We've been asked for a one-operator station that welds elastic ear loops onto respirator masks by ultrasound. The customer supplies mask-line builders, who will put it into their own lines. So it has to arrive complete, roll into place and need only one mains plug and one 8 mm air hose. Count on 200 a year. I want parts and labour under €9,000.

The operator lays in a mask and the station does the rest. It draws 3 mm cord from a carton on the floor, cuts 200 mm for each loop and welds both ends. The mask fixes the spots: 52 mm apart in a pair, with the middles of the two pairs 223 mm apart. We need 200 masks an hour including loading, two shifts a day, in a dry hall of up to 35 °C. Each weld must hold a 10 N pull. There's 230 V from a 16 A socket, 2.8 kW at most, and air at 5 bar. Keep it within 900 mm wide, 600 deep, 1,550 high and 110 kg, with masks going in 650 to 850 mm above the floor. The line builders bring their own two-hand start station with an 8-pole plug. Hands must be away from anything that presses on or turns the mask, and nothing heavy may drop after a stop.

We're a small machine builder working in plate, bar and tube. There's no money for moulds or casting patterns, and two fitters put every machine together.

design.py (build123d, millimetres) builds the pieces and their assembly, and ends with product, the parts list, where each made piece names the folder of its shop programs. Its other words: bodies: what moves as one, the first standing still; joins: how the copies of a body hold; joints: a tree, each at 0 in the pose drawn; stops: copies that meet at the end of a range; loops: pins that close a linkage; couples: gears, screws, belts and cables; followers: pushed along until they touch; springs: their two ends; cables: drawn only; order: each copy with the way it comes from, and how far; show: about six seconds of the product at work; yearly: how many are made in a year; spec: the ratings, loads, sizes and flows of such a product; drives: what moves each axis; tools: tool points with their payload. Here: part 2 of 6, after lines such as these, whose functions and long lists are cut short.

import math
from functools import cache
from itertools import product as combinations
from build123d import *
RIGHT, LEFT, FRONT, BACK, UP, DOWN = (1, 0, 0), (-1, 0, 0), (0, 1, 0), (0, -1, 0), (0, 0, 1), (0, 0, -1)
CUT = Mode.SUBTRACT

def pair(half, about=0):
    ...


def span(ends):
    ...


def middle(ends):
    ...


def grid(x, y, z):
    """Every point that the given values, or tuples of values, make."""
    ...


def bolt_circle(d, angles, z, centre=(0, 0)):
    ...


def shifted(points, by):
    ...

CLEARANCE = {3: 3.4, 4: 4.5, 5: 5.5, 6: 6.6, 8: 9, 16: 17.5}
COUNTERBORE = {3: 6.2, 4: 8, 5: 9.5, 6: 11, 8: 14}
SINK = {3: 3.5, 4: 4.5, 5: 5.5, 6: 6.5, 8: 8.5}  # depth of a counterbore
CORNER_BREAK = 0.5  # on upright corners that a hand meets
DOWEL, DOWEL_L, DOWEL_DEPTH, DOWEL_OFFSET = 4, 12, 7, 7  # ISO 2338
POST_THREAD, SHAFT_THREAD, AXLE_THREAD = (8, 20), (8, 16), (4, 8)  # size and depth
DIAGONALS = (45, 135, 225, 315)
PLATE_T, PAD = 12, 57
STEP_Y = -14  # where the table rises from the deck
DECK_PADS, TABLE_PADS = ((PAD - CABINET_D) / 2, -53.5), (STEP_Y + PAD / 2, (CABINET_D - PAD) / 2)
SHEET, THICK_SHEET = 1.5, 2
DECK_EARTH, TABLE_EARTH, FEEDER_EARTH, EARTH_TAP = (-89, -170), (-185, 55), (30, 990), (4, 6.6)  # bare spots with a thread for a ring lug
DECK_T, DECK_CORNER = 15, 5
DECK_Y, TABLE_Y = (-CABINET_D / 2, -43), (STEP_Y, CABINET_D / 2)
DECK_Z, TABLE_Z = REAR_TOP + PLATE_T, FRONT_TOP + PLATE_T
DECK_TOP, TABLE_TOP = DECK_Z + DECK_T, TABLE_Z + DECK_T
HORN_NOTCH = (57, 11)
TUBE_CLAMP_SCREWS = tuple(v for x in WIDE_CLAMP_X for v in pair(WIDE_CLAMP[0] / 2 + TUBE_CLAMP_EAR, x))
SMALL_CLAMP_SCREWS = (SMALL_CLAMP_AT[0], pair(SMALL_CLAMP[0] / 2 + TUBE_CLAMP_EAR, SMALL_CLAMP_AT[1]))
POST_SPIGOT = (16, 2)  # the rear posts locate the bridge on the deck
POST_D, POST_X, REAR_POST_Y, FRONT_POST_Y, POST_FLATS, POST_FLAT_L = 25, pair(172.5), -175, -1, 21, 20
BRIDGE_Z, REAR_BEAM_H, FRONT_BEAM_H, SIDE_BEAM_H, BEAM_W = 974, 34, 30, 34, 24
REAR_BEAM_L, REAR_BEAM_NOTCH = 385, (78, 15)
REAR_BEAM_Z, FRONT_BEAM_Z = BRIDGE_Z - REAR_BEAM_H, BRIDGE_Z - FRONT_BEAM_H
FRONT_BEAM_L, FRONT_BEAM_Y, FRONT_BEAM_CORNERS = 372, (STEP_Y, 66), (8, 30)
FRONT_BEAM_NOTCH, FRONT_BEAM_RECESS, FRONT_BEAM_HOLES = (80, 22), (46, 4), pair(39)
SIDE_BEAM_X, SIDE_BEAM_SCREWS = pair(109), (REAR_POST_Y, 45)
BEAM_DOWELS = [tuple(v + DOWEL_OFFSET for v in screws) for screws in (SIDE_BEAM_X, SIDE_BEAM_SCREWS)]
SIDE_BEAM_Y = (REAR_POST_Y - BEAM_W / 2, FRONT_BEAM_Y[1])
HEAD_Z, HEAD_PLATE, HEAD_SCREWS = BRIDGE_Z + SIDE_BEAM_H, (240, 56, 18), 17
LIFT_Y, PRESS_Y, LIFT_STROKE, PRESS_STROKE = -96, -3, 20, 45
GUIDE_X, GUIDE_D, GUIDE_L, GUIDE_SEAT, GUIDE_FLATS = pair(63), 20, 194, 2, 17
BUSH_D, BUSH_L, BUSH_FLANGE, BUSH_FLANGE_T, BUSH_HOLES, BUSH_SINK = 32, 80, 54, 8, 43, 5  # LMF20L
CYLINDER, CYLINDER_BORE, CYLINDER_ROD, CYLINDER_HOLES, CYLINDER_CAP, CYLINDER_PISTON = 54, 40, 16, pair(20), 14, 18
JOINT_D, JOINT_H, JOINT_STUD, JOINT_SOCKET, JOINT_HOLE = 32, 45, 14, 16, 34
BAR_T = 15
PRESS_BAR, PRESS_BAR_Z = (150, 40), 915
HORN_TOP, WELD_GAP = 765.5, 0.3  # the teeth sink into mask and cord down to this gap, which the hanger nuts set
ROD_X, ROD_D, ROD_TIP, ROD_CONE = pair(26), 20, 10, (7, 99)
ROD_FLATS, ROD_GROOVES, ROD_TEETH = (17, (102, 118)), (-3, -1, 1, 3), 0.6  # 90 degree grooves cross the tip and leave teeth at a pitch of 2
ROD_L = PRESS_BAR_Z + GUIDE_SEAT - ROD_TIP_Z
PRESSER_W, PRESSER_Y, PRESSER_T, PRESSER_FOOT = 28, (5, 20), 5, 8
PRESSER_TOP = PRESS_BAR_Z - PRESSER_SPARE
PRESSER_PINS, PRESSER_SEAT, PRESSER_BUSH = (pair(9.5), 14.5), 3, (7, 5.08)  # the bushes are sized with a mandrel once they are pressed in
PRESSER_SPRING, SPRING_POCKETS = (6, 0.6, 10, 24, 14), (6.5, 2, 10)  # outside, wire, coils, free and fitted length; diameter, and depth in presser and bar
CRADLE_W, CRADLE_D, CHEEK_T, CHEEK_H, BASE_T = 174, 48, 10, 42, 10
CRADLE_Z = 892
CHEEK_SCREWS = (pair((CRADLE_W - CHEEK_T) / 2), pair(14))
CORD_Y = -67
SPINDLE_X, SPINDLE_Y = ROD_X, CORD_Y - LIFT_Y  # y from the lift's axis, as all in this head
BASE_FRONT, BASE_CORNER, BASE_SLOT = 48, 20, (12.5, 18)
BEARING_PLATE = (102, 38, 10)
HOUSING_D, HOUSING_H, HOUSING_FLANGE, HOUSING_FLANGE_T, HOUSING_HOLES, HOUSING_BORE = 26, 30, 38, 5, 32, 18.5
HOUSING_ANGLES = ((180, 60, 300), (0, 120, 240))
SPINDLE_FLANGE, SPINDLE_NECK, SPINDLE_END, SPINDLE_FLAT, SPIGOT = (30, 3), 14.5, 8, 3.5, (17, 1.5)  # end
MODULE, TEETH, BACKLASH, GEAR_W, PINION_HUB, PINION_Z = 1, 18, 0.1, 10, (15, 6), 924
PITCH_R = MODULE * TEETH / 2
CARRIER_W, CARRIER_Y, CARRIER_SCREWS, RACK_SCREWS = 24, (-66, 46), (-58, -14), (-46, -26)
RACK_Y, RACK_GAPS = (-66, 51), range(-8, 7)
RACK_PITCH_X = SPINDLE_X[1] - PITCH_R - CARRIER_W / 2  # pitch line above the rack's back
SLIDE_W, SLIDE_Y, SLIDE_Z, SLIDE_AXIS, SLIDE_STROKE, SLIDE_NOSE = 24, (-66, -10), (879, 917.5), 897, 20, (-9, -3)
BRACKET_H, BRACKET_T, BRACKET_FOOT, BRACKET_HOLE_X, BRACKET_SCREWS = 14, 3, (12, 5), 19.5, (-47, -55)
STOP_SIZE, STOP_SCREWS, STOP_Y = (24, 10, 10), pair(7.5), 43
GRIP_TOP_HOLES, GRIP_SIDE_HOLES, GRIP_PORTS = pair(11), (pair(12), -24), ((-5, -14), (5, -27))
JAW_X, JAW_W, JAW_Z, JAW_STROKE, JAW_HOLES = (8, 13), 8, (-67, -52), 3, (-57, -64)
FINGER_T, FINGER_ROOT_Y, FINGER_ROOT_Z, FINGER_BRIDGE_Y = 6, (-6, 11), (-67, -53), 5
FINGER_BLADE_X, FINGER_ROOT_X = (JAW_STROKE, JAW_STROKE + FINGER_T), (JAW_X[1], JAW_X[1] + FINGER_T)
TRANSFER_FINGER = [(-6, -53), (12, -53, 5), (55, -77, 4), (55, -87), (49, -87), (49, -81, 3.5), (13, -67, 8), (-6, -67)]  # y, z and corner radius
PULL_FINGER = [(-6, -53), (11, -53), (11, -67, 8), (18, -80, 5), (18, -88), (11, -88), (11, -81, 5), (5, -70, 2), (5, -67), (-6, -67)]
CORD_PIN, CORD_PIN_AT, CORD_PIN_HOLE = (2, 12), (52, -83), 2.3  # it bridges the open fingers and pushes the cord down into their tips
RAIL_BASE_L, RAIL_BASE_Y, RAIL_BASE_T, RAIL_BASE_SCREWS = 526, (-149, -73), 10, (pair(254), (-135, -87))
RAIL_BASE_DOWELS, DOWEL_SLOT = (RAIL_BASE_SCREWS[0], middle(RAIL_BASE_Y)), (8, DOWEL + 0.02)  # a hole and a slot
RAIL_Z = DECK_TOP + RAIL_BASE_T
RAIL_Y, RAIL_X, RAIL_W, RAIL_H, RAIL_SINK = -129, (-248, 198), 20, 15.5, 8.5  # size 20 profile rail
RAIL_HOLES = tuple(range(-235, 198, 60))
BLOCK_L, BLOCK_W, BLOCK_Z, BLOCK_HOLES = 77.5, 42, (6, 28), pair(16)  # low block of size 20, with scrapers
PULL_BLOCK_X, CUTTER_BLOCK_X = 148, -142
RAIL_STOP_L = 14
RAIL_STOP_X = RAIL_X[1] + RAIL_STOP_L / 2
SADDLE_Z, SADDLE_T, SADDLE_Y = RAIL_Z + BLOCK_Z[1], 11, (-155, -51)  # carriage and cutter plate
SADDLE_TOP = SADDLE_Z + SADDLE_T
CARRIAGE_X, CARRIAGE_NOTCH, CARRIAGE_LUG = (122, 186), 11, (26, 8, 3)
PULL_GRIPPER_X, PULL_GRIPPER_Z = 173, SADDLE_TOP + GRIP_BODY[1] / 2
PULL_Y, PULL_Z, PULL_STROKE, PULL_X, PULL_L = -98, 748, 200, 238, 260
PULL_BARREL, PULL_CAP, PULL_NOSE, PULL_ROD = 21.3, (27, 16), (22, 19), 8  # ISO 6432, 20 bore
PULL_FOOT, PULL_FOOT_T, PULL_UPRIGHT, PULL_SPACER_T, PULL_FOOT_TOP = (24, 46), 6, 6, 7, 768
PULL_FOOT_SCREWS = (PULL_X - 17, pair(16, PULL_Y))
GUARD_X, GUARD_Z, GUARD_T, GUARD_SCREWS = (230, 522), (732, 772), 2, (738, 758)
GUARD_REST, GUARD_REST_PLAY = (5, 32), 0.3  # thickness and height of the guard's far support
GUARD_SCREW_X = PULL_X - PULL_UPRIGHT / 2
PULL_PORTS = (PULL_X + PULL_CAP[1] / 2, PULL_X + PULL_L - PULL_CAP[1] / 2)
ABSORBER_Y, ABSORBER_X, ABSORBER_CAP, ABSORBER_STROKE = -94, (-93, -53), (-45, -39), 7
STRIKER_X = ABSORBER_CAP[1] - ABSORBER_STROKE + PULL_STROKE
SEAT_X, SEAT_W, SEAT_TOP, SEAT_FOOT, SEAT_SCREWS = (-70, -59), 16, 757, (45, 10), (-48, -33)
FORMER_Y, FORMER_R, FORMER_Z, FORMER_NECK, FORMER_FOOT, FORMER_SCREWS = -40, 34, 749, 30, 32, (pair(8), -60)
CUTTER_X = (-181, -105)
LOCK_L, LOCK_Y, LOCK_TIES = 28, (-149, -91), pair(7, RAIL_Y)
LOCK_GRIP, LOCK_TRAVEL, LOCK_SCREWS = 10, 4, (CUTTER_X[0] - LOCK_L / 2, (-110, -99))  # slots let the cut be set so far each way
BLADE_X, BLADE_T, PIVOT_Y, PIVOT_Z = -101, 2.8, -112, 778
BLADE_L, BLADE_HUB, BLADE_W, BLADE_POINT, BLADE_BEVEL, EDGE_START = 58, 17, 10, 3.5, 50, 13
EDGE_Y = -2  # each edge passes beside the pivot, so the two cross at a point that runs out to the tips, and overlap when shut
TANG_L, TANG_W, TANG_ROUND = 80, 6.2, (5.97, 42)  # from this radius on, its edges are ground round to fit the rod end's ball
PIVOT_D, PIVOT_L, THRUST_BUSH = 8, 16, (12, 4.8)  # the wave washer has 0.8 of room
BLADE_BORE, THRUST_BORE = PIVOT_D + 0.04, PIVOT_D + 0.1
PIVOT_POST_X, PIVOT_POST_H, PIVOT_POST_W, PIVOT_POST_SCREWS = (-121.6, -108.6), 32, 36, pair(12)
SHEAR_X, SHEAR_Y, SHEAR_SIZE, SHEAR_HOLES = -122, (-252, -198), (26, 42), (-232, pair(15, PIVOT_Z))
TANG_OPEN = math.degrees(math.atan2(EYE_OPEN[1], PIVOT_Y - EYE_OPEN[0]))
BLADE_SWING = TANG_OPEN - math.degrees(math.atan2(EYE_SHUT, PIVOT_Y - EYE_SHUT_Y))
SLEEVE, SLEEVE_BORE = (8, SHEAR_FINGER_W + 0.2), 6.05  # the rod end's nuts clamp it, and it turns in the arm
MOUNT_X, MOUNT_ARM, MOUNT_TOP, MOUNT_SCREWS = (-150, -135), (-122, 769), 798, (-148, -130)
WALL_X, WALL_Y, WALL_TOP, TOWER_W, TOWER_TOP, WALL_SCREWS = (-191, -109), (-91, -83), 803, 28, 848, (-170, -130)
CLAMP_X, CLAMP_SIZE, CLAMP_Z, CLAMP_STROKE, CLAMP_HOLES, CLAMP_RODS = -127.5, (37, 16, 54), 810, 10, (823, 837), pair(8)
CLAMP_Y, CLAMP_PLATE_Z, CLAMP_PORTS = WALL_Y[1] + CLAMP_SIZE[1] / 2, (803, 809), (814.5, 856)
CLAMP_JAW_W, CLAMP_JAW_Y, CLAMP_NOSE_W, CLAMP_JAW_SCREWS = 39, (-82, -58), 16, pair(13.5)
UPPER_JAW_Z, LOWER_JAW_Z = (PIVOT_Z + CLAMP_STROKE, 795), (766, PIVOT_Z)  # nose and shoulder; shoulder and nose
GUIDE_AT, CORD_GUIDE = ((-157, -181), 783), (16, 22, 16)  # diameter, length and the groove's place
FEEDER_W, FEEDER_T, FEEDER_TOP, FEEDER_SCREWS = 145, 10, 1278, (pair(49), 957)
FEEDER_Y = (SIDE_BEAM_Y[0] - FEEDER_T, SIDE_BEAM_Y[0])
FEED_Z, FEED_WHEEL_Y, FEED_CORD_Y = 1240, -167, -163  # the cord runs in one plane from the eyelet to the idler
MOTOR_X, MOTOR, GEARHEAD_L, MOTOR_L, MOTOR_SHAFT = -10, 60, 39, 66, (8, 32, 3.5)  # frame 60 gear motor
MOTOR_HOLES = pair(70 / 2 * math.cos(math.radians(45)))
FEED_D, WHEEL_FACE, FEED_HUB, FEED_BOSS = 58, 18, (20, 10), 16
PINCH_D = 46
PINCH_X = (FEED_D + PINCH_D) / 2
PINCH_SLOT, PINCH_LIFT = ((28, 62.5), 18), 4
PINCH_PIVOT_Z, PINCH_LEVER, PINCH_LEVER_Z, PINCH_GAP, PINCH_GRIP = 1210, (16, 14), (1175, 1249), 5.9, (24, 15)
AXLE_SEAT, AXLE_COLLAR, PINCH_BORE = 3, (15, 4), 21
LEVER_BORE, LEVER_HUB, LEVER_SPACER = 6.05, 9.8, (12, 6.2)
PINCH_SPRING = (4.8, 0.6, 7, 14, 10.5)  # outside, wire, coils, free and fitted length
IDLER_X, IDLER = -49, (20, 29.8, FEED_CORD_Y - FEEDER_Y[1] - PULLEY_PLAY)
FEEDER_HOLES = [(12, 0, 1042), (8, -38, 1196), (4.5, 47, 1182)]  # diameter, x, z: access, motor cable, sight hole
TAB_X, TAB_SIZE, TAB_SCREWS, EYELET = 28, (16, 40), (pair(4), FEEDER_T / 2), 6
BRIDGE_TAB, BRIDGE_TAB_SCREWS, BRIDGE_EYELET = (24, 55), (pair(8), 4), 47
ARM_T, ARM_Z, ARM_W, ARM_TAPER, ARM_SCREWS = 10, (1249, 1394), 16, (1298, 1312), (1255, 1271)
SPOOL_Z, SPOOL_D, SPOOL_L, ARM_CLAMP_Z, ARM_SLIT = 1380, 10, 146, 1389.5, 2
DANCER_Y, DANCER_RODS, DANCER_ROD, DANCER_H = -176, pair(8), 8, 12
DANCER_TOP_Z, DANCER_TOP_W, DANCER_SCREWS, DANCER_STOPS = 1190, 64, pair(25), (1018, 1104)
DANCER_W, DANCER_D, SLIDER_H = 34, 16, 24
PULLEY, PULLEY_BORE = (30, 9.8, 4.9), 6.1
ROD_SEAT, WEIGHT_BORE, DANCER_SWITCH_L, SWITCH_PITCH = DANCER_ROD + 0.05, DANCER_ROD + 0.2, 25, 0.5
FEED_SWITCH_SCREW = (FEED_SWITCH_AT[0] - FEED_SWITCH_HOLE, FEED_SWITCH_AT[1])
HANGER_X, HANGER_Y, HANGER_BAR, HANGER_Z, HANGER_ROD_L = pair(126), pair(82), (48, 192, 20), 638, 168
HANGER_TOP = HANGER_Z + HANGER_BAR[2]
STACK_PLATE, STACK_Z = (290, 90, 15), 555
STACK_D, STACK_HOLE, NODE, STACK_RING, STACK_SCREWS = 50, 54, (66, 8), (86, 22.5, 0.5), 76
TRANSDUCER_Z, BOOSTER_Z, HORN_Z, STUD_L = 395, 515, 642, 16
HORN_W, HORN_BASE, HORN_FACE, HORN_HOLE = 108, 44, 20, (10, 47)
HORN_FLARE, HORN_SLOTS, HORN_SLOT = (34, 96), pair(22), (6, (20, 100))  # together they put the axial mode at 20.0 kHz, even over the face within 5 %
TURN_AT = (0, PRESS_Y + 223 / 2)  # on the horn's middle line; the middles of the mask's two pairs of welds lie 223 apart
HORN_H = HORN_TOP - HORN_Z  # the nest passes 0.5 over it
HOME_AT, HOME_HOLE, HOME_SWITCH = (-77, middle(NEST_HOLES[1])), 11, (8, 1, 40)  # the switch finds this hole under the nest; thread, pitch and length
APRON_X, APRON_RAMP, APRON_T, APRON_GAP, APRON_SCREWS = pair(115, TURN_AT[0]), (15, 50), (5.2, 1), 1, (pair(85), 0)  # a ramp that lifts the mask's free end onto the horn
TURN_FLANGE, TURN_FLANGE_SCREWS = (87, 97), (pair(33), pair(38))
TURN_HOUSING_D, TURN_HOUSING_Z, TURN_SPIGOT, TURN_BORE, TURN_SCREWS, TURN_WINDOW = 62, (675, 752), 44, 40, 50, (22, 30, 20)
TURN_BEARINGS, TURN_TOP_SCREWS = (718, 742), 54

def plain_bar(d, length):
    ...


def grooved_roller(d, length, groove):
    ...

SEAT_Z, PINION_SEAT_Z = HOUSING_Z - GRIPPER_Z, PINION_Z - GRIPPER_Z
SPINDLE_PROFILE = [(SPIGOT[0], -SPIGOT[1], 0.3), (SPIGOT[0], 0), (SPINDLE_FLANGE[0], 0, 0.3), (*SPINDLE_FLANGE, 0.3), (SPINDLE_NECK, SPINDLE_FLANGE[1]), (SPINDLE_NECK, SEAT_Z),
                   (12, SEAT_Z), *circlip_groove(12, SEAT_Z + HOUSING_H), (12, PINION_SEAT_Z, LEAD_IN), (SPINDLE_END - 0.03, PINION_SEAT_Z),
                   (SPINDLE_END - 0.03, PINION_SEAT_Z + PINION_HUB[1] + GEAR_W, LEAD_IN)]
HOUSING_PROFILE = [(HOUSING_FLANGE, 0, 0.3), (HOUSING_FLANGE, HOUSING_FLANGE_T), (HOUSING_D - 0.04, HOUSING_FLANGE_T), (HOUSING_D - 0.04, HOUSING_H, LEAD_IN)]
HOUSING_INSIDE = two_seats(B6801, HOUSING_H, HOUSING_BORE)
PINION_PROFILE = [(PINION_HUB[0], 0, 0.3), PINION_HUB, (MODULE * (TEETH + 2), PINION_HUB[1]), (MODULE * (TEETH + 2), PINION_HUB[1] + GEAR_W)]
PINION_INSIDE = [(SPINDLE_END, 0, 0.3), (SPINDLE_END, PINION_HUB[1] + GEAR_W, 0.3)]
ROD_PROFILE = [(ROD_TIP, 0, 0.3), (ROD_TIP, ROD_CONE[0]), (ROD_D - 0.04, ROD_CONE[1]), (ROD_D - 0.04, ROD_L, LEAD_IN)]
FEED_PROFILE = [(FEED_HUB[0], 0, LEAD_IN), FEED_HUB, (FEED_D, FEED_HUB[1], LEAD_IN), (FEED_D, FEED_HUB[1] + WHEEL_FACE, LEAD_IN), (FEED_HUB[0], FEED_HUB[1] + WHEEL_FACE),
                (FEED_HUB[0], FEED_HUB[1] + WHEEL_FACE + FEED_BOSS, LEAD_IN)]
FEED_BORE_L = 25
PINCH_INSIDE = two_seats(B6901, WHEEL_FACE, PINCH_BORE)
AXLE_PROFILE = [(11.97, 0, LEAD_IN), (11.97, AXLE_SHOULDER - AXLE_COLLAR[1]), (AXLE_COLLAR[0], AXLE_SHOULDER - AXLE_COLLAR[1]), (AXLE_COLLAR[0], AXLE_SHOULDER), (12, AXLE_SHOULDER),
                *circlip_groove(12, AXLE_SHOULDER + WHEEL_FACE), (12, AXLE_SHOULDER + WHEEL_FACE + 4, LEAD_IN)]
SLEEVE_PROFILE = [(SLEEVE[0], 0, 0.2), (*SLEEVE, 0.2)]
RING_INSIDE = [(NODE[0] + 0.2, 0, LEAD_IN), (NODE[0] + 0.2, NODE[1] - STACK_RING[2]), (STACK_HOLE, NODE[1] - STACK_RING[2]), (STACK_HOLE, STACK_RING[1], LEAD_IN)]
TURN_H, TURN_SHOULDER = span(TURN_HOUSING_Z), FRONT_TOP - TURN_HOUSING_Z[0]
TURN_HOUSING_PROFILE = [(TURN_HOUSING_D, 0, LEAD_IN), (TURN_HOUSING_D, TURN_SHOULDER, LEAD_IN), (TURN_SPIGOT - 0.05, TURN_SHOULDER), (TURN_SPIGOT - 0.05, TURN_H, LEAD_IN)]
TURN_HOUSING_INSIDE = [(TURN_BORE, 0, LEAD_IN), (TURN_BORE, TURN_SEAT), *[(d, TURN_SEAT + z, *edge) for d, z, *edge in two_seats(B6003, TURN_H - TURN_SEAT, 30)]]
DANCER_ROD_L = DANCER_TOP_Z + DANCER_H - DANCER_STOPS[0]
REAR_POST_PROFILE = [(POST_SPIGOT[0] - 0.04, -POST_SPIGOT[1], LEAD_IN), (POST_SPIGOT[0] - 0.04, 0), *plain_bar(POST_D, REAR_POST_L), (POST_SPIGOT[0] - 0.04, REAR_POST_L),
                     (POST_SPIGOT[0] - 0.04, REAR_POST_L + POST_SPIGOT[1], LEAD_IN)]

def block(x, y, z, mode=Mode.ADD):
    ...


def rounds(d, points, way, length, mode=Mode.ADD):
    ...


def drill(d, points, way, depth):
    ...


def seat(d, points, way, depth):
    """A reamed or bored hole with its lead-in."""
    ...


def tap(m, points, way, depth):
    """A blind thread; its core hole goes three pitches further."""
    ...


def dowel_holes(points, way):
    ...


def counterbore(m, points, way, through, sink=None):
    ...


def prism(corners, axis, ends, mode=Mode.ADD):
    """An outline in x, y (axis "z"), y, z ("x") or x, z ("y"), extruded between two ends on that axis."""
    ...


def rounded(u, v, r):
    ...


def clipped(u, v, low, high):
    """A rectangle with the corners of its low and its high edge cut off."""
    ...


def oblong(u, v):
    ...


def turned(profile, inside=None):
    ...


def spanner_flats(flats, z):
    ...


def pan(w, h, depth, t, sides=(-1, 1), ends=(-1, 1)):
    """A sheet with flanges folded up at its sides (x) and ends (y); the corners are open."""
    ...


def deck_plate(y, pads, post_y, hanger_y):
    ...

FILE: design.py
def make_deck():
    with BuildPart() as part:
        deck_plate(DECK_Y, DECK_PADS, REAR_POST_Y, HANGER_Y[0])
        drill(6, grid(*RAIL_BASE_SCREWS, 0), UP, DECK_T)
        tap(4, grid(*FORMER_SCREWS, DECK_T), DOWN, 9)
        dowel_holes(grid(*RAIL_BASE_DOWELS, DECK_T), DOWN)
        seat(POST_SPIGOT[0], grid(POST_X, REAR_POST_Y, DECK_T), DOWN, POST_SPIGOT[1] + 0.3)
        tap(3, grid(TUBE_CLAMP_SCREWS, DECK_Y[1], DECK_T / 2), BACK, 8)
        tap(3, grid(*SMALL_CLAMP_SCREWS, DECK_T), DOWN, 8)
        tap(EARTH_TAP[0], [(*DECK_EARTH, 0)], UP, EARTH_TAP[1])
    return part.part


def make_table():
    with BuildPart() as part:
        deck_plate(TABLE_Y, TABLE_PADS, FRONT_POST_Y, HANGER_Y[1])
        prism(rounded(pair(HORN_NOTCH[0]), (STEP_Y - 20, HORN_NOTCH[1]), 6), "z", (0, DECK_T), CUT)
        seat(TURN_SPIGOT, [(*TURN_AT, 0)], UP, DECK_T)
        counterbore(6, shifted(grid(*TURN_FLANGE_SCREWS, DECK_T), (*TURN_AT, 0)), DOWN, DECK_T)
        drill(HOME_SWITCH[0], shifted([(*HOME_AT, 0)], (*TURN_AT, 0)), UP, DECK_T)  # M8 x 1
        tap(4, grid(*APRON_SCREWS, DECK_T), DOWN, 8.5)
        tap(EARTH_TAP[0], [(*TABLE_EARTH, 0)], UP, EARTH_TAP[1])
    return part.part


def post(profile):
    ends = (profile[0][1], profile[-1][1])
    with BuildPart() as part:
        turned(profile)
        tap(POST_THREAD[0], [(0, 0, ends[0])], UP, POST_THREAD[1])
        tap(POST_THREAD[0], [(0, 0, ends[1])], DOWN, POST_THREAD[1])
        spanner_flats(POST_FLATS, pair(POST_FLAT_L / 2, middle(ends)))
    return part.part


@cache
def make_rear_post():
    return post(REAR_POST_PROFILE)


@cache
def make_front_post():
    return post(plain_bar(POST_D, FRONT_BEAM_Z - TABLE_TOP))


def make_rear_beam():
    with BuildPart() as part:
        prism(rounded(pair(REAR_BEAM_L / 2), pair(BEAM_W / 2), CORNER_BREAK), "z", (0, REAR_BEAM_H))
        block(pair(REAR_BEAM_NOTCH[0] / 2), pair(BEAM_W), (0, REAR_BEAM_NOTCH[1]), CUT)
        counterbore(8, grid(POST_X, 0, REAR_BEAM_H), DOWN, REAR_BEAM_H)
        seat(POST_SPIGOT[0], grid(POST_X, 0, 0), UP, POST_SPIGOT[1] + 0.3)
        tap(8, grid(SIDE_BEAM_X, 0, REAR_BEAM_H), DOWN, 18)
        dowel_holes(grid(BEAM_DOWELS[0], DOWEL_OFFSET, REAR_BEAM_H), DOWN)
        tap(3, shifted(grid(*BRIDGE_TAB_SCREWS, REAR_BEAM_H), (POST_X[0], -BEAM_W / 2, 0)), DOWN, 7.5)
        drill(6, grid(FEEDER_SCREWS[0], -BEAM_W / 2, FEEDER_SCREWS[1] - REAR_BEAM_Z), FRONT, BEAM_W)
    return part.part


def make_front_beam():
    front, z = FRONT_BEAM_Y[1], (0, FRONT_BEAM_H)
    with BuildPart() as part:
        prism(clipped(pair(FRONT_BEAM_L / 2), FRONT_BEAM_Y, *FRONT_BEAM_CORNERS), "z", z)
        prism(rounded(pair(FRONT_BEAM_NOTCH[0]), (STEP_Y - 20, FRONT_BEAM_NOTCH[1]), 8.5), "z", z, CUT)
        block(pair(FRONT_BEAM_RECESS[0]), (front - FRONT_BEAM_RECESS[1], front), z, CUT)
        tap(6, grid(FRONT_BEAM_HOLES, front - FRONT_BEAM_RECESS[1], middle(z)), BACK, 12)
        counterbore(8, grid(POST_X, FRONT_POST_Y, FRONT_BEAM_H), DOWN, FRONT_BEAM_H)
        tap(8, grid(SIDE_BEAM_X, SIDE_BEAM_SCREWS[1], FRONT_BEAM_H), DOWN, 18)
        dowel_holes(grid(BEAM_DOWELS[0], BEAM_DOWELS[1][1], FRONT_BEAM_H), DOWN)
    return part.part


@cache
def make_side_beam():
    with BuildPart() as part:
        prism(rounded(pair(BEAM_W / 2), SIDE_BEAM_Y, CORNER_BREAK), "z", (0, SIDE_BEAM_H))
        counterbore(8, grid(0, SIDE_BEAM_SCREWS, SIDE_BEAM_H), DOWN, SIDE_BEAM_H)
        tap(6, grid(0, pair(HEAD_SCREWS, LIFT_Y) + pair(HEAD_SCREWS, PRESS_Y), SIDE_BEAM_H), DOWN, 16)
        dowel_holes(grid(DOWEL_OFFSET, BEAM_DOWELS[1], 0), UP)
        dowel_holes(grid(0, (LIFT_Y, PRESS_Y), SIDE_BEAM_H), DOWN)
    return part.part


@cache
def make_cylinder_plate():
    length, w, t = HEAD_PLATE
    with BuildPart() as part:
        prism(rounded(pair(length / 2), pair(w / 2), CORNER_BREAK), "z", (0, t))
        seat(BUSH_D, grid(GUIDE_X, 0, 0), UP, t)
        drill(5, [p for x in GUIDE_X for p in bolt_circle(BUSH_HOLES, DIAGONALS, 0, (x, 0))], UP, t)
        drill(JOINT_HOLE, [(0, 0, 0)], UP, t)
        counterbore(6, grid(CYLINDER_HOLES, CYLINDER_HOLES, 0), UP, t)
        counterbore(6, grid(SIDE_BEAM_X, pair(HEAD_SCREWS), t), DOWN, t)
        dowel_holes(grid(SIDE_BEAM_X, 0, 0), UP)
    return part.part


# ---- Lift and press
@cache
def make_guide_shaft():
    with BuildPart() as part:
        turned(plain_bar(GUIDE_D, GUIDE_L))
        tap(SHAFT_THREAD[0], [(0, 0, 0)], UP, SHAFT_THREAD[1])
        spanner_flats(GUIDE_FLATS, (GUIDE_L - 12, GUIDE_L - 2))
    return part.part


def cross_bar(length, w):
    block(pair(length / 2), pair(w / 2), (0, BAR_T))
    counterbore(8, grid(GUIDE_X, 0, 0), UP, BAR_T)
    seat(GUIDE_D + 0.05, grid(GUIDE_X, 0, BAR_T), DOWN, GUIDE_SEAT)
    drill(14, [(0, 0, 0)], UP, BAR_T)


def make_press_bar():
    with BuildPart() as part:
        cross_bar(*PRESS_BAR)
        counterbore(8, grid(ROD_X, 0, BAR_T), DOWN, BAR_T)
        seat(ROD_D, grid(ROD_X, 0, 0), UP, GUIDE_SEAT)
        seat(PRESSER_BUSH[0], grid(*PRESSER_PINS, BAR_T), DOWN, BAR_T)
        drill(SPRING_POCKETS[0], [(0, PRESSER_PINS[1], 0)], UP, SPRING_POCKETS[2])
    return part.part


@cache
def make_pressure_rod():
    with BuildPart() as part:
        turned(ROD_PROFILE)
        for axis, at in combinations("xy", ROD_GROOVES):
            prism([(at - ROD_TEETH, 0), (at + ROD_TEETH, 0), (at, ROD_TEETH)], axis, pair(ROD_TIP), CUT)
        spanner_flats(*ROD_FLATS)
        tap(SHAFT_THREAD[0], [(0, 0, ROD_L)], DOWN, SHAFT_THREAD[1])
    return part.part


def make_presser():
    """Sprung, it holds the mask's edge down before the rods land and strips it when they leave; it hangs from z = 0."""
    with BuildPart() as part:
        block(pair(PRESSER_W / 2), (PRESSER_Y[0], PRESSER_Y[0] + PRESSER_T), (HORN_TOP - PRESSER_TOP, 0))
        block(pair(PRESSER_W / 2), PRESSER_Y, (-PRESSER_FOOT, 0))
        drill(4, grid(*PRESSER_PINS, 0), DOWN, PRESSER_FOOT)
        drill(5.1, grid(*PRESSER_PINS, 0), DOWN, PRESSER_SEAT)
        drill(SPRING_POCKETS[0], [(0, PRESSER_PINS[1], 0)], DOWN, SPRING_POCKETS[1])
    return part.part


def coil_spring(size):
    outside, wire, _, _, fitted = size
    with BuildPart() as part:
        rounds(outside, [(0, 0, 0)], UP, fitted)
        drill(outside - 2 * wire, [(0, 0, 0)], UP, fitted)
    return part.part


def make_presser_spring():
    return coil_spring(PRESSER_SPRING)


# ---- Transfer head: y is measured from the lift's axis
def make_cradle_bar():
    with BuildPart() as part:
        cross_bar(CRADLE_W, CRADLE_D)
        counterbore(4, grid(*CHEEK_SCREWS, BAR_T), DOWN, BAR_T)
        dowel_holes(grid(CHEEK_SCREWS[0], DOWEL_OFFSET, 0), UP)
        for way in (LEFT, RIGHT):
            drill(2.5, [(-way[0] * CRADLE_W / 2, DOWEL_OFFSET, BAR_T - 4.5)], way, 6)
    return part.part


@cache
def make_cheek():
    with BuildPart() as part:
        block(pair(CHEEK_T / 2), pair(CRADLE_D / 2), (0, CHEEK_H))
        for z, way, dowel_y in ((0, UP, 0), (CHEEK_H, DOWN, DOWEL_OFFSET)):
            tap(4, grid(0, CHEEK_SCREWS[1], z), way, 12)
            dowel_holes([(0, dowel_y, z)], way)
    return part.part


def housing_holes(z):
    return [p for x, angles in zip(SPINDLE_X, HOUSING_ANGLES) for p in bolt_circle(HOUSING_HOLES, angles, z, (x, SPINDLE_Y))]


def make_cradle_base():
    with BuildPart() as part:
        prism(clipped(pair(CRADLE_W / 2), (-CRADLE_D / 2, BASE_FRONT), 0, BASE_CORNER), "z", (0, BASE_T))
        prism(rounded(pair(BASE_SLOT[0]), (-CRADLE_D, BASE_SLOT[1]), 4.5), "z", (0, BASE_T), CUT)  # round inside corners
        seat(HOUSING_D, grid(SPINDLE_X, SPINDLE_Y, 0), UP, BASE_T)
        drill(3, housing_holes(0) + grid(STOP_SCREWS, STOP_Y, 0), UP, BASE_T)
        counterbore(4, grid(*CHEEK_SCREWS, 0), UP, BASE_T)
        dowel_holes(grid(CHEEK_SCREWS[0], 0, BASE_T), DOWN)
        tap(4, grid(pair(BRACKET_HOLE_X), -CRADLE_D / 2, SLIDE_AXIS - CRADLE_Z), FRONT, 9)
    return part.part


def make_bearing_plate():
    length, w, t = BEARING_PLATE
    with BuildPart() as part:
        prism(clipped(pair(length / 2), pair(w / 2, SPINDLE_Y), 2, 2), "z", (0, t))
        drill(HOUSING_D + 0.5, grid(SPINDLE_X, SPINDLE_Y, 0), UP, t)
        drill(CLEARANCE[3], housing_holes(0), UP, t)
    return part.part


@cache
def make_bearing_housing():
    with BuildPart() as part:
        turned(HOUSING_PROFILE, HOUSING_INSIDE)
        drill(CLEARANCE[3], bolt_circle(HOUSING_HOLES, HOUSING_ANGLES[1], 0), UP, HOUSING_FLANGE_T)
    return part.part


@cache
def make_spindle():
    with BuildPart() as part:
        turned(SPINDLE_PROFILE)
        drill(CLEARANCE[4], grid(GRIP_TOP_HOLES, 0, 0), UP, SPINDLE_FLANGE[1])
        block(pair(SPINDLE_END), (-SPINDLE_END, -SPINDLE_FLAT), (PINION_SEAT_Z + 0.5, PINION_SEAT_Z + PINION_HUB[1]), CUT)
    return part.part


def involute_teeth():
    """The pinion's outline, 20 degrees pressure angle, with a tooth on +x."""
    base, root, tip = PITCH_R * math.cos(math.radians(20)), PITCH_R - 1.25 * MODULE, PITCH_R + MODULE

    def involute(r):
        return math.tan(math.acos(base / r)) - math.acos(base / r)

    def flank(r, centre, side):
        a = centre + side * ((math.pi * MODULE / 2 - BACKLASH / 2) / (2 * PITCH_R) + involute(PITCH_R) - involute(max(r, base)))
        return (r * math.cos(a), r * math.sin(a))

    radii, step = [base + (tip - base) * k / 4 for k in range(5)], 2 * math.pi / TEETH
    with BuildSketch(mode=Mode.PRIVATE) as sketch:
        with BuildLine():
            for centre in (k * step for k in range(TEETH)):
                for side in (-1, 1):
                    Line(flank(root, centre, side), flank(base, centre, side))
                    Spline(*[flank(r, centre, side) for r in radii])
                RadiusArc(flank(tip, centre, -1), flank(tip, centre, 1), -tip)
                RadiusArc(flank(root, centre, 1), flank(root, centre + step, -1), -root)
        make_face()
    return sketch.sketch


@cache
def make_pinion():
    with BuildPart() as part:
        turned(PINION_PROFILE[:2])
        extrude(Plane.XY.offset(PINION_HUB[1]) * involute_teeth(), GEAR_W)
        turned(None, PINION_INSIDE)
        drill(3, [(0, 0, PINION_HUB[1] / 2)], BACK, PINION_HUB[0])
    return part.part


@cache
def make_rack():
    """Its back lies on x = 0, its teeth point to +x."""
    tip, root, slope = RACK_PITCH_X + MODULE, RACK_PITCH_X - 1.25 * MODULE, math.tan(math.radians(20))
    half = math.pi * MODULE / 4 + BACKLASH / 4
    with BuildPart() as part:
        block((0, tip), RACK_Y, pair(GEAR_W / 2))
        for y in (SPINDLE_Y + k * math.pi * MODULE for k in RACK_GAPS):
            prism([(x, y + side * (half + (x - RACK_PITCH_X) * slope)) for x, side in ((root, -1), (tip, -1), (tip, 1), (root, 1))], "z", pair(GEAR_W), CUT)
        drill(CLEARANCE[3], grid(0, RACK_SCREWS, 0), RIGHT, tip)
    return part.part


def make_rack_carrier():
    with BuildPart() as part:
        block(pair(CARRIER_W / 2), CARRIER_Y, (0, GEAR_W))
        counterbore(4, grid(0, CARRIER_SCREWS, GEAR_W), DOWN, GEAR_W)
        for way in (LEFT, RIGHT):
            tap(3, grid(-way[0] * CARRIER_W / 2, RACK_SCREWS, GEAR_W / 2), way, 8)
    return part.part


@cache
def make_slide_bracket():
    """Its corner lies between the slide cylinder's side (x = 0) and the cradle's back (y = 0)."""
    holes = tuple(y + CRADLE_D / 2 for y in BRACKET_SCREWS)
    with BuildPart() as part:
        block((0, BRACKET_FOOT[0]), (-BRACKET_FOOT[1], 0), pair(BRACKET_H / 2))
        block((0, BRACKET_T), (min(holes) - 4, 0), pair(BRACKET_H / 2))
        drill(CLEARANCE[4], [(BRACKET_HOLE_X - SLIDE_W / 2, 0, 0)], BACK, BRACKET_FOOT[1])
        drill(CLEARANCE[3], grid(0, holes, 0), RIGHT, BRACKET_T)
    return part.part


def make_stop_block():
    length, w, h = STOP_SIZE
    with BuildPart() as part:
        block(pair(length / 2), pair(w / 2), (0, h))
        drill(CLEARANCE[3], grid(STOP_SCREWS, 0, 0), UP, h)
        drill(5, [(0, -w / 2, h / 2)], FRONT, w)
    return part.part


def finger(profile, hand, pin_hole=None):
    """In its gripper's frame: the root lies outside the jaw, the blade reaches in past it."""
    def along(*ends):
        return tuple(sorted(hand * x for x in ends))

    with BuildPart() as part:
        prism(profile, "x", along(FINGER_BLADE_X[0], FINGER_ROOT_X[1]))
        block(along(0, JAW_X[1]), (-20, FINGER_BRIDGE_Y), (FINGER_ROOT_Z[0] - 1, 0), CUT)
        block(along(FINGER_BLADE_X[1], 20), (FINGER_ROOT_Y[1] + 0.5, 60), (-100, 0), CUT)
        block(along(FINGER_BLADE_X[1], 20), (-20, 60), (-100, FINGER_ROOT_Z[0]), CUT)
        drill(CLEARANCE[3], grid(-20, 0, JAW_HOLES), RIGHT, 40)
        if pin_hole:
            drill(pin_hole, [(-20, *CORD_PIN_AT)], RIGHT, 40)
    return part.part


@cache
def make_right_finger():
    return finger(TRANSFER_FINGER, 1, CORD_PIN[0])


@cache
def make_left_finger():
    return finger(TRANSFER_FINGER, -1, CORD_PIN_HOLE)


def make_right_pull_finger():
    return finger(PULL_FINGER, 1)


def make_left_pull_finger():
    return finger(PULL_FINGER, -1)


# ---- Cord pull: x and y are the machine's
def make_rail_base():
    (round_x, slot_x), y = RAIL_BASE_DOWELS
    with BuildPart() as part:
        prism(clipped(pair(RAIL_BASE_L / 2), RAIL_BASE_Y, 3, 3), "z", (0, RAIL_BASE_T))
        counterbore(6, grid(*RAIL_BASE_SCREWS, RAIL_BASE_T), DOWN, RAIL_BASE_T)
        drill(5, grid((*RAIL_HOLES, RAIL_STOP_X), RAIL_Y, 0) + grid(*PULL_FOOT_SCREWS, 0) + grid(SEAT_SCREWS, ABSORBER_Y, 0) + grid(*LOCK_SCREWS, 0), UP, RAIL_BASE_T)
        dowel_holes([(round_x, y, 0)], UP)
        prism(oblong(pair(DOWEL_SLOT[0] / 2, slot_x), pair(DOWEL_SLOT[1] / 2, y)), "z", (0, DOWEL_DEPTH), CUT)
    return part.part

def make_rail_stop():
    with BuildPart() as part:
        block(pair(RAIL_STOP_L / 2), pair(RAIL_W / 2), (0, RAIL_H))
        counterbore(5, [(0, 0, RAIL_H)], DOWN, RAIL_H, RAIL_SINK)
    return part.part


def block_holes(x, z):
    return shifted(grid(BLOCK_HOLES, BLOCK_HOLES, z), (x, RAIL_Y, 0))


def pull_gripper_holes(z):
    return grid(PULL_GRIPPER_X + GRIP_SIDE_HOLES[1], tuple(CORD_Y + y for y in GRIP_SIDE_HOLES[0]), z)


def make_carriage():
    length, half, proud = CARRIAGE_LUG
    with BuildPart() as part:
        block(CARRIAGE_X, SADDLE_Y, (0, SADDLE_T))
        block((CARRIAGE_X[1] - length, CARRIAGE_X[1]), pair(half, PULL_Y), (-proud, SADDLE_T + proud))
        prism(rounded((0, STRIKER_X), pair(CARRIAGE_NOTCH, ABSORBER_Y), 4.5), "z", (0, SADDLE_T), CUT)  # round inside corners
        counterbore(5, block_holes(PULL_BLOCK_X, SADDLE_T), DOWN, SADDLE_T)
        drill(3, pull_gripper_holes(0), UP, SADDLE_T)
        tap(8, [(CARRIAGE_X[1], PULL_Y, PULL_Z - SADDLE_Z)], LEFT, 12)
    return part.part


def foot_holes():
    return shifted(grid(*PULL_FOOT_SCREWS, 0), (-PULL_X, -PULL_Y, 0))


def make_foot_spacer():
    with BuildPart() as part:
        block((-PULL_FOOT[0], 0), pair(PULL_FOOT[1] / 2), (0, PULL_SPACER_T))
        drill(CLEARANCE[5], foot_holes(), UP, PULL_SPACER_T)
    return part.part


def make_cylinder_foot():
    floor, half = RAIL_Z + PULL_SPACER_T, PULL_FOOT[1] / 2
    with BuildPart() as part:
        prism(clipped(pair(half), (0, PULL_FOOT_TOP - floor), 0, 5), "x", (-PULL_UPRIGHT, 0))
        block((-PULL_FOOT[0], 0), pair(half), (0, PULL_FOOT_T))
        drill(PULL_NOSE[0] + 0.2, [(0, 0, PULL_Z - floor)], LEFT, PULL_UPRIGHT)
        drill(CLEARANCE[5], foot_holes(), UP, PULL_FOOT_T)
        for way in (FRONT, BACK):
            tap(3, [(GUARD_SCREW_X - PULL_X, -way[1] * half, z - floor) for z in GUARD_SCREWS], way, 7)
    return part.part


def make_guard():
    """A channel, drawn lying on its web; y runs against the machine's."""
    w, length = PULL_FOOT[1] + 2 * GUARD_T, span(GUARD_X)
    with BuildPart() as part:
        pan(length, w, span(GUARD_Z), GUARD_T, sides=())
        drill(CLEARANCE[3], [(GUARD_SCREW_X - middle(GUARD_X), -w / 2, GUARD_Z[1] - z) for z in GUARD_SCREWS], FRONT, w)
        drill(15, [(x - middle(GUARD_X), -w / 2, GUARD_Z[1] - PULL_Z) for x in PULL_PORTS], FRONT, GUARD_T)  # for the air fittings
    return part.part


def make_guard_rest():
    """Cemented into the guard's far end, it straddles the cylinder's tail. The origin is on the cylinder's axis."""
    (t, h), top, notch = GUARD_REST, GUARD_Z[1] - GUARD_T - PULL_Z, PULL_NOSE[0] / 2 + GUARD_REST_PLAY
    with BuildPart() as part:
        prism(rounded(pair(PULL_FOOT[1] / 2 - GUARD_REST_PLAY), (top - h, top), 3), "z", (0, t))
        prism(oblong(pair(notch), (-h, notch)), "z", (0, t), CUT)
    return part.part


def make_absorber_seat():
    with BuildPart() as part:
        block((0, span(SEAT_X)), pair(SEAT_W / 2), (0, SEAT_TOP - RAIL_Z))
        block((0, SEAT_FOOT[0]), pair(SEAT_W / 2), (0, SEAT_FOOT[1]))
        drill(10, [(0, 0, PULL_Z - RAIL_Z)], RIGHT, span(SEAT_X))
        counterbore(5, [(x - SEAT_X[0], 0, SEAT_FOOT[1]) for x in SEAT_SCREWS], DOWN, SEAT_FOOT[1])
    return part.part


def make_cord_former():
    """The cord bends round this plate's dome, clear of the horn. The upright's face lies on y = 0."""
    t, neck, centre = THICK_SHEET, FORMER_NECK / 2, FORMER_Z - DECK_TOP
    with BuildPart() as part:
        with Locations(Plane((0, -t / 2, centre), z_dir=FRONT)):
            Cylinder(FORMER_R, t)
        block(pair(2 * FORMER_R), pair(2 * t), (0, centre - 9), CUT)
        prism([(-neck, 3 * t), (neck, 3 * t), (neck, centre - 14), (neck + 5, centre - 9), (-neck - 5, centre - 9), (-neck, centre - 14)], "y", (-t, 0))
        prism([(-FORMER_FOOT, 0), (0, 0, 2 * t), (0, 3 * t), (-t, 3 * t), (-t, t, t), (-FORMER_FOOT, t)], "x", pair(neck))
        drill(CLEARANCE[4], grid(FORMER_SCREWS[0], FORMER_SCREWS[1] - FORMER_Y, 0), UP, t)
    return part.part


# ---- Scissors and cord clamp: x and y are the machine's
def lower_jaw_holes(z):
    return [(CLAMP_X + x, CORD_Y, z) for x in CLAMP_JAW_SCREWS]


def pivot_post_holes(z):
    return [(middle(PIVOT_POST_X), PIVOT_Y + y, z) for y in PIVOT_POST_SCREWS]


def make_cutter_plate():
    with BuildPart() as part:
        block(CUTTER_X, SADDLE_Y, (0, SADDLE_T))
        counterbore(5, block_holes(CUTTER_BLOCK_X, SADDLE_T), DOWN, SADDLE_T)
        counterbore(4, grid(WALL_SCREWS, middle(WALL_Y), 0) + lower_jaw_holes(0), UP, SADDLE_T)
        drill(5, grid(middle(MOUNT_X), MOUNT_SCREWS, 0), UP, SADDLE_T)
        drill(4, pivot_post_holes(0), UP, SADDLE_T)
        tap(4, grid(CUTTER_X[0], LOCK_TIES, SADDLE_T / 2), RIGHT, 11)
    return part.part


def make_cutter_lock():
    """Bridges the rail and clamps the cutter's block where it is set."""
    x, h = (CUTTER_X[0] - LOCK_L, CUTTER_X[0]), SADDLE_TOP - RAIL_Z
    with BuildPart() as part:
        block(x, LOCK_Y, (0, h))
        block(x, pair(RAIL_W / 2 + 1, RAIL_Y), (0, RAIL_H + 1), CUT)
        prism(rounded(pair(LOCK_TRAVEL + 6, middle(x)), pair(span(LOCK_SCREWS[1]) / 2 + 6, middle(LOCK_SCREWS[1])), 5.5), "z", (LOCK_GRIP, h), CUT)
        for y in LOCK_SCREWS[1]:
            prism(oblong(pair(LOCK_TRAVEL + CLEARANCE[5] / 2, middle(x)), pair(CLEARANCE[5] / 2, y)), "z", (0, LOCK_GRIP), CUT)
        counterbore(4, grid(x[0], LOCK_TIES, h - SADDLE_T / 2), RIGHT, LOCK_L, LOCK_L - 21)
    return part.part


def make_scissor_mount():
    arm, top = MOUNT_ARM[1] - SADDLE_TOP, MOUNT_TOP - SADDLE_TOP
    with BuildPart() as part:
        prism([(SHEAR_Y[0], 0), (MOUNT_ARM[0], 0), (MOUNT_ARM[0], arm), (SHEAR_Y[1], arm, 6.5), (SHEAR_Y[1], top), (SHEAR_Y[0], top)], "x", MOUNT_X)
        counterbore(5, grid(middle(MOUNT_X), MOUNT_SCREWS, arm), DOWN, arm, arm - 8)
        drill(4, [(MOUNT_X[0], SHEAR_HOLES[0], z - SADDLE_TOP) for z in SHEAR_HOLES[1]], RIGHT, span(MOUNT_X))
    return part.part


def make_pivot_post():
    with BuildPart() as part:
        block(PIVOT_POST_X, pair(PIVOT_POST_W / 2, PIVOT_Y), (0, PIVOT_POST_H))
        counterbore(4, pivot_post_holes(PIVOT_POST_H), DOWN, PIVOT_POST_H, PIVOT_POST_H - 26)
        drill(6, [(PIVOT_POST_X[0], PIVOT_Y, PIVOT_Z - SADDLE_TOP)], RIGHT, span(PIVOT_POST_X))
    return part.part


@cache
def make_blade(ground=True):
    """The edge lies along x on z = 0, the face that slides on the other blade; the metal is on its +y side."""
    a = math.radians(180 + TANG_OPEN - BLADE_SWING)
    tang = [(r * math.cos(a) - s * math.sin(a), r * math.sin(a) + s * math.cos(a)) for r, s in combinations((0, TANG_L), pair(TANG_W / 2))]
    rise = BLADE_T / math.tan(math.radians(BLADE_BEVEL))
    with BuildPart() as part:
        rounds(BLADE_HUB, [(0, 0, 0)], UP, BLADE_T)
        prism([(0, EDGE_Y), (BLADE_L, EDGE_Y), (BLADE_L, EDGE_Y + BLADE_POINT), (BLADE_L / 3, EDGE_Y + BLADE_W, 30), (0, EDGE_Y + BLADE_W)], "z", (0, BLADE_T))
        prism([tang[0], tang[2], tang[3], tang[1]], "z", (0, BLADE_T))
        roots = [e for e in part.edges().filter_by(Axis.Z) if abs(math.hypot(e.center().X, e.center().Y) - BLADE_HUB / 2) < 0.01 and (e.center().X < -5 or e.center().X > 8)]
        fillet(roots, 2.5)
        prism([(EDGE_Y, 0), (EDGE_Y + rise, BLADE_T), (EDGE_Y, BLADE_T)], "x", (EDGE_START, BLADE_L), CUT)
        drill(BLADE_BORE, [(0, 0, 0)], UP, BLADE_T)
        if ground:
            d, start = TANG_ROUND
            with BuildSketch(Plane((0, 0, BLADE_T / 2), z_dir=(math.cos(a), math.sin(a), 0)).offset(start)):
                Circle(TANG_W)
                Circle(d / 2, mode=CUT)
            extrude(amount=TANG_L, mode=CUT)
    return part.part


@cache
def make_thrust_bush():
    with BuildPart() as part:
        rounds(THRUST_BUSH[0], [(0, 0, 0)], UP, THRUST_BUSH[1])
        drill(THRUST_BORE, [(0, 0, 0)], UP, THRUST_BUSH[1])
    return part.part


@cache
def make_pivot_sleeve():
    with BuildPart() as part:
        turned(SLEEVE_PROFILE)
        drill(SLEEVE_BORE, [(0, 0, 0)], UP, SLEEVE[1])
    return part.part


def make_clamp_wall():
    top, tower = WALL_TOP - SADDLE_TOP, pair(TOWER_W / 2, CLAMP_X)
    with BuildPart() as part:
        prism([(WALL_X[0], 0), (WALL_X[1], 0), (WALL_X[1], top), (tower[1], top, 3.5), (tower[1], TOWER_TOP - SADDLE_TOP), (tower[0], TOWER_TOP - SADDLE_TOP), (tower[0], top, 3.5),
               (WALL_X[0], top)], "y", WALL_Y)
        tap(4, grid(WALL_SCREWS, middle(WALL_Y), 0), UP, 11)
        drill(3, [(CLAMP_X, WALL_Y[0], z - SADDLE_TOP) for z in CLAMP_HOLES], FRONT, span(WALL_Y))
        drill(4, grid(GUIDE_AT[0], WALL_Y[0], GUIDE_AT[1] - SADDLE_TOP), FRONT, span(WALL_Y))
    return part.part


def make_lower_jaw():
    shoulder, nose = (z - SADDLE_TOP for z in LOWER_JAW_Z)
    with BuildPart() as part:
        block(pair(CLAMP_JAW_W / 2), CLAMP_JAW_Y, (0, shoulder))
        block(pair(CLAMP_NOSE_W / 2), CLAMP_JAW_Y, (0, nose))
        drill(4, grid(CLAMP_JAW_SCREWS, CORD_Y, 0), UP, shoulder)
    return part.part


def make_upper_jaw():
    nose, shoulder = (z - CLAMP_PLATE_Z[0] for z in UPPER_JAW_Z)
    with BuildPart() as part:
        block(pair(CLAMP_JAW_W / 2), CLAMP_JAW_Y, (shoulder, 0))
        block(pair(CLAMP_NOSE_W / 2), CLAMP_JAW_Y, (nose, 0))
        counterbore(3, grid(CLAMP_JAW_SCREWS, CLAMP_Y, shoulder), UP, -shoulder)
    return part.part


def cord_roller(size, bore):
    with BuildPart() as part:
        turned(grooved_roller(*size))
        drill(bore, [(0, 0, 0)], UP, size[1])
    return part.part


@cache
def make_cord_guide():
    return cord_roller(CORD_GUIDE, CLEARANCE[4])


def make_idler():
    return cord_roller(IDLER, PULLEY_BORE)


# ---- Cord feeder
def motor_holes(y):
    return shifted(grid(MOTOR_HOLES, y, MOTOR_HOLES), (MOTOR_X, 0, FEED_Z))


def make_feeder_plate():
    """z is measured from the lower edge; the back lies on y = 0."""
    def on_back(points):
        return shifted(points, (0, 0, -REAR_BEAM_Z))

    half, h, t, (notch, deep) = FEEDER_W / 2, FEEDER_TOP - REAR_BEAM_Z, FEEDER_T, REAR_BEAM_NOTCH
    with BuildPart() as part:
        block(pair(half), (0, t), (0, h))
        prism(rounded(pair(notch / 2), pair(deep), 2.5), "y", (0, t), CUT)  # round inside corners
        prism(oblong(PINCH_SLOT[0], pair(PINCH_SLOT[1] / 2, FEED_Z - REAR_BEAM_Z)), "y", (0, t), CUT)
        for d, x, z in [(19, 0, FEED_Z), *FEEDER_HOLES]:
            drill(d, on_back([(x, 0, z)]), FRONT, t)
        counterbore(6, on_back(grid(FEEDER_SCREWS[0], 0, FEEDER_SCREWS[1])), FRONT, t)
        drill(4, on_back(motor_holes(0) + grid(DANCER_SCREWS, 0, DANCER_TOP_Z + DANCER_H / 2)), FRONT, t)
        drill(5, on_back([(PINCH_X, 0, PINCH_PIVOT_Z), (IDLER_X, 0, FEED_Z)]), FRONT, t)
        tap(3, on_back([(FEED_SWITCH_SCREW[0], t, FEED_SWITCH_SCREW[1])]), BACK, 6)
        tap(EARTH_TAP[0], on_back([(FEEDER_EARTH[0], t, FEEDER_EARTH[1])]), BACK, EARTH_TAP[1])
        drill(6, on_back([(half, t / 2, FEED_Z)]), LEFT, half - PINCH_SLOT[0][1] + 1)  # spring and its screw
        tap(4, on_back(grid(half, t / 2, ARM_SCREWS)), LEFT, 8.5)
        tap(3, shifted(grid(*TAB_SCREWS, h), (TAB_X, 0, 0)), DOWN, 7.5)
    return part.part


def make_feed_wheel():
    with BuildPart() as part:
        turned(FEED_PROFILE)
        seat(MOTOR_SHAFT[0], [(0, 0, 0)], UP, FEED_BORE_L)
        drill(4, [(0, 0, FEED_HUB[1] / 2)], RIGHT, FEED_HUB[0])
    return part.part


def make_pinch_wheel():
    with BuildPart() as part:
        turned(plain_bar(PINCH_D, WHEEL_FACE), PINCH_INSIDE)
    return part.part


def make_pinch_axle():
    with BuildPart() as part:
        turned(AXLE_PROFILE)
        tap(AXLE_THREAD[0], [(0, 0, 0)], UP, AXLE_THREAD[1])
    return part.part


def make_pinch_lever():
    """The origin is on its pivot, in the face toward the plate."""
    (w, t), z, axle = PINCH_LEVER, tuple(v - PINCH_PIVOT_Z for v in PINCH_LEVER_Z), FEED_Z - PINCH_PIVOT_Z
    with BuildPart() as part:
        block(pair(w / 2), (-t, 0), z)
        block(pair(w / 2), (-t - PINCH_GRIP[0], 0), (z[0], z[0] + PINCH_GRIP[1]))
        drill(LEVER_BORE, [(0, 0, 0)], BACK, t)
        drill(11, [(0, -t, 0)], FRONT, t - LEVER_HUB)
        counterbore(4, [(0, -t, axle)], FRONT, t, 5)
        seat(12, [(0, 0, axle)], BACK, AXLE_SEAT)
    return part.part


def make_lever_spacer():
    with BuildPart() as part:
        rounds(LEVER_SPACER[0], [(0, 0, 0)], UP, PINCH_GAP)
        drill(LEVER_SPACER[1], [(0, 0, 0)], UP, PINCH_GAP)
    return part.part


def make_pinch_spring():
    return coil_spring(PINCH_SPRING)


def eyelet_tab(size, screws, eye):
    """Its back edge lies on y = 0."""
    with BuildPart() as part:
        prism(rounded(pair(size[0] / 2), (0, size[1]), 2), "z", (0, THICK_SHEET))
        drill(CLEARANCE[3], grid(*screws, 0), UP, THICK_SHEET)
        drill(EYELET, [(0, eye, 0)], UP, THICK_SHEET)
    return part.part


def make_eyelet_tab():
    return eyelet_tab(TAB_SIZE, TAB_SCREWS, FEED_CORD_Y - FEEDER_Y[0])


def make_bridge_eyelet():
    """Leads the cord from the idler past the side beam and down to the clamp."""
    return eyelet_tab(BRIDGE_TAB, BRIDGE_TAB_SCREWS, BRIDGE_EYELET)


def make_guide_arm():
    """z is measured from its lower end; the slit head clamps the spool rod."""
    h, (low, high), narrow, wide = span(ARM_Z), (z - ARM_Z[0] for z in ARM_TAPER), FEEDER_T / 2, ARM_W / 2
    rod, screw = SPOOL_Z - ARM_Z[0], ARM_CLAMP_Z - ARM_Z[0]
    with BuildPart() as part:
        prism([(-narrow, 0), (narrow, 0), (narrow, low, 8), (wide, high), (wide, h), (-wide, h), (-wide, high), (-narrow, low, 8)], "x", (0, ARM_T))
        drill(SPOOL_D, [(0, 0, rod)], RIGHT, ARM_T)
        drill(CLEARANCE[4], [(ARM_T, 0, z - ARM_Z[0]) for z in ARM_SCREWS], LEFT, ARM_T)
        drill(3, [(ARM_T / 2, -wide, screw)], FRONT, ARM_W)
        counterbore(3, [(ARM_T / 2, -wide, screw)], FRONT, wide)
        block((0, ARM_T), pair(ARM_SLIT / 2), (rod, h), CUT)
    return part.part


def make_spool_rod():
    """The cord comes out of its carton and over this rod."""
    with BuildPart() as part:
        turned(plain_bar(SPOOL_D, SPOOL_L))
    return part.part


@cache
def make_dancer_rod():
    with BuildPart() as part:
        turned(plain_bar(DANCER_ROD, DANCER_ROD_L))
    return part.part


def make_dancer_head():
    back = FEEDER_Y[1] - DANCER_Y
    with BuildPart() as part:
        block(pair(DANCER_TOP_W / 2), (back, DANCER_D / 2), (0, DANCER_H))
        drill(ROD_SEAT, grid(DANCER_RODS, 0, 0), UP, DANCER_H)
        counterbore(4, grid(DANCER_SCREWS, DANCER_D / 2, DANCER_H / 2), BACK, DANCER_D / 2 - back, 8)
        drill(4, grid(DANCER_RODS, 0, DANCER_H / 2), FRONT, DANCER_D / 2)
    return part.part


@cache
def make_dancer_stop():
    with BuildPart() as part:
        block(pair(DANCER_W / 2), pair(DANCER_D / 2), (0, DANCER_H))
        drill(ROD_SEAT, grid(DANCER_RODS, 0, 0), UP, DANCER_H)
        drill(4, grid(DANCER_RODS, 0, DANCER_H / 2), FRONT, DANCER_D / 2)
        drill(5, [(0, 0, 0)], UP, DANCER_H)  # M5 x 0.5 for the switch in the upper stop
    return part.part


def make_dancer_weight():
    with BuildPart() as part:
        block(pair(DANCER_W / 2), pair(DANCER_D / 2), pair(SLIDER_H / 2))
        drill(WEIGHT_BORE, grid(DANCER_RODS, 0, -SLIDER_H / 2), UP, SLIDER_H)
        drill(5, [(0, -DANCER_D / 2, 0)], FRONT, DANCER_D)
    return part.part


def make_dancer_pulley():
    return cord_roller(PULLEY, PULLEY_BORE)


# ---- Ultrasonic stack
@cache
def make_rear_hanger():
    length = DECK_Z - HANGER_TOP
    with BuildPart() as part:
        turned(plain_bar(POST_D, length))
        drill(POST_THREAD[0], [(0, 0, 0)], UP, length)
    return part.part


@cache
def make_front_hanger():
    return post(plain_bar(POST_D, TABLE_Z - HANGER_TOP))


@cache
def make_hanger_bar():
    w, length, t = HANGER_BAR
    with BuildPart() as part:
        prism(clipped(pair(w / 2), pair(length / 2), 2, 2), "z", (0, t))
        counterbore(8, grid(0, HANGER_Y, 0), UP, t)
        drill(16, [(0, 0, 0)], UP, t)
    return part.part


def make_stack_plate():
    length, w, t = STACK_PLATE
    with BuildPart() as part:
        prism(clipped(pair(length / 2), pair(w / 2), 3, 3), "z", (0, t))
        drill(STACK_HOLE, [(0, 0, 0)], UP, t)
        drill(CLEARANCE[16], grid(HANGER_X, 0, 0), UP, t)
        drill(5, bolt_circle(STACK_SCREWS, DIAGONALS, 0), UP, t)
    return part.part


def make_stack_ring():
    """Squeezes the booster's node flange onto the plate, and stands clear of the plate itself."""
    with BuildPart() as part:
        turned(plain_bar(*STACK_RING[:2]), RING_INSIDE)
        drill(CLEARANCE[5], bolt_circle(STACK_SCREWS, DIAGONALS, 0), UP, STACK_RING[1])
    return part.part


def make_horn(h=HORN_H):
    base, face, (low, high) = HORN_BASE / 2, HORN_FACE / 2, HORN_FLARE
    with BuildPart() as part:
        prism([(-base, 0), (base, 0), (base, low), (face, high, 60), (face, h), (-face, h), (-face, high, 60), (-base, low)], "x", pair(HORN_W / 2))
        for x in HORN_SLOTS:
            prism(oblong(pair(HORN_SLOT[0] / 2, x), HORN_SLOT[1]), "y", pair(base), CUT)  # against cross modes
        drill(HORN_HOLE[0], [(0, -base, HORN_HOLE[1])], FRONT, HORN_BASE)
        tap(18, [(0, 0, 0)], UP, STUD_L + 3)
    return part.part


# ---- Mask turner
def make_turner_flange():
    with BuildPart() as part:
        block(pair(TURN_FLANGE[0] / 2), pair(TURN_FLANGE[1] / 2), (0, PLATE_T))
        seat(TURN_SPIGOT, [(0, 0, 0)], UP, PLATE_T)
        drill(6, grid(*TURN_FLANGE_SCREWS, 0), UP, PLATE_T)
        drill(CLEARANCE[4], bolt_circle(TURN_TOP_SCREWS, DIAGONALS, 0), UP, PLATE_T)
        drill(COUNTERBORE[4], bolt_circle(TURN_TOP_SCREWS, DIAGONALS, PLATE_T), DOWN, SINK[4])
    return part.part


def make_turner_housing():
    w, h, z = TURN_WINDOW
    with BuildPart() as part:
        turned(TURN_HOUSING_PROFILE, TURN_HOUSING_INSIDE)
        for axis in "xy":
            prism(rounded(pair(w / 2), pair(h / 2, z), 6), axis, pair(TURN_HOUSING_D), CUT)  # the coupling is reached through these
        tap(4, bolt_circle(TURN_SCREWS, DIAGONALS, 0), UP, 12)
        tap(4, bolt_circle(TURN_TOP_SCREWS, DIAGONALS, TURN_SHOULDER), DOWN, 10)
    return part.part
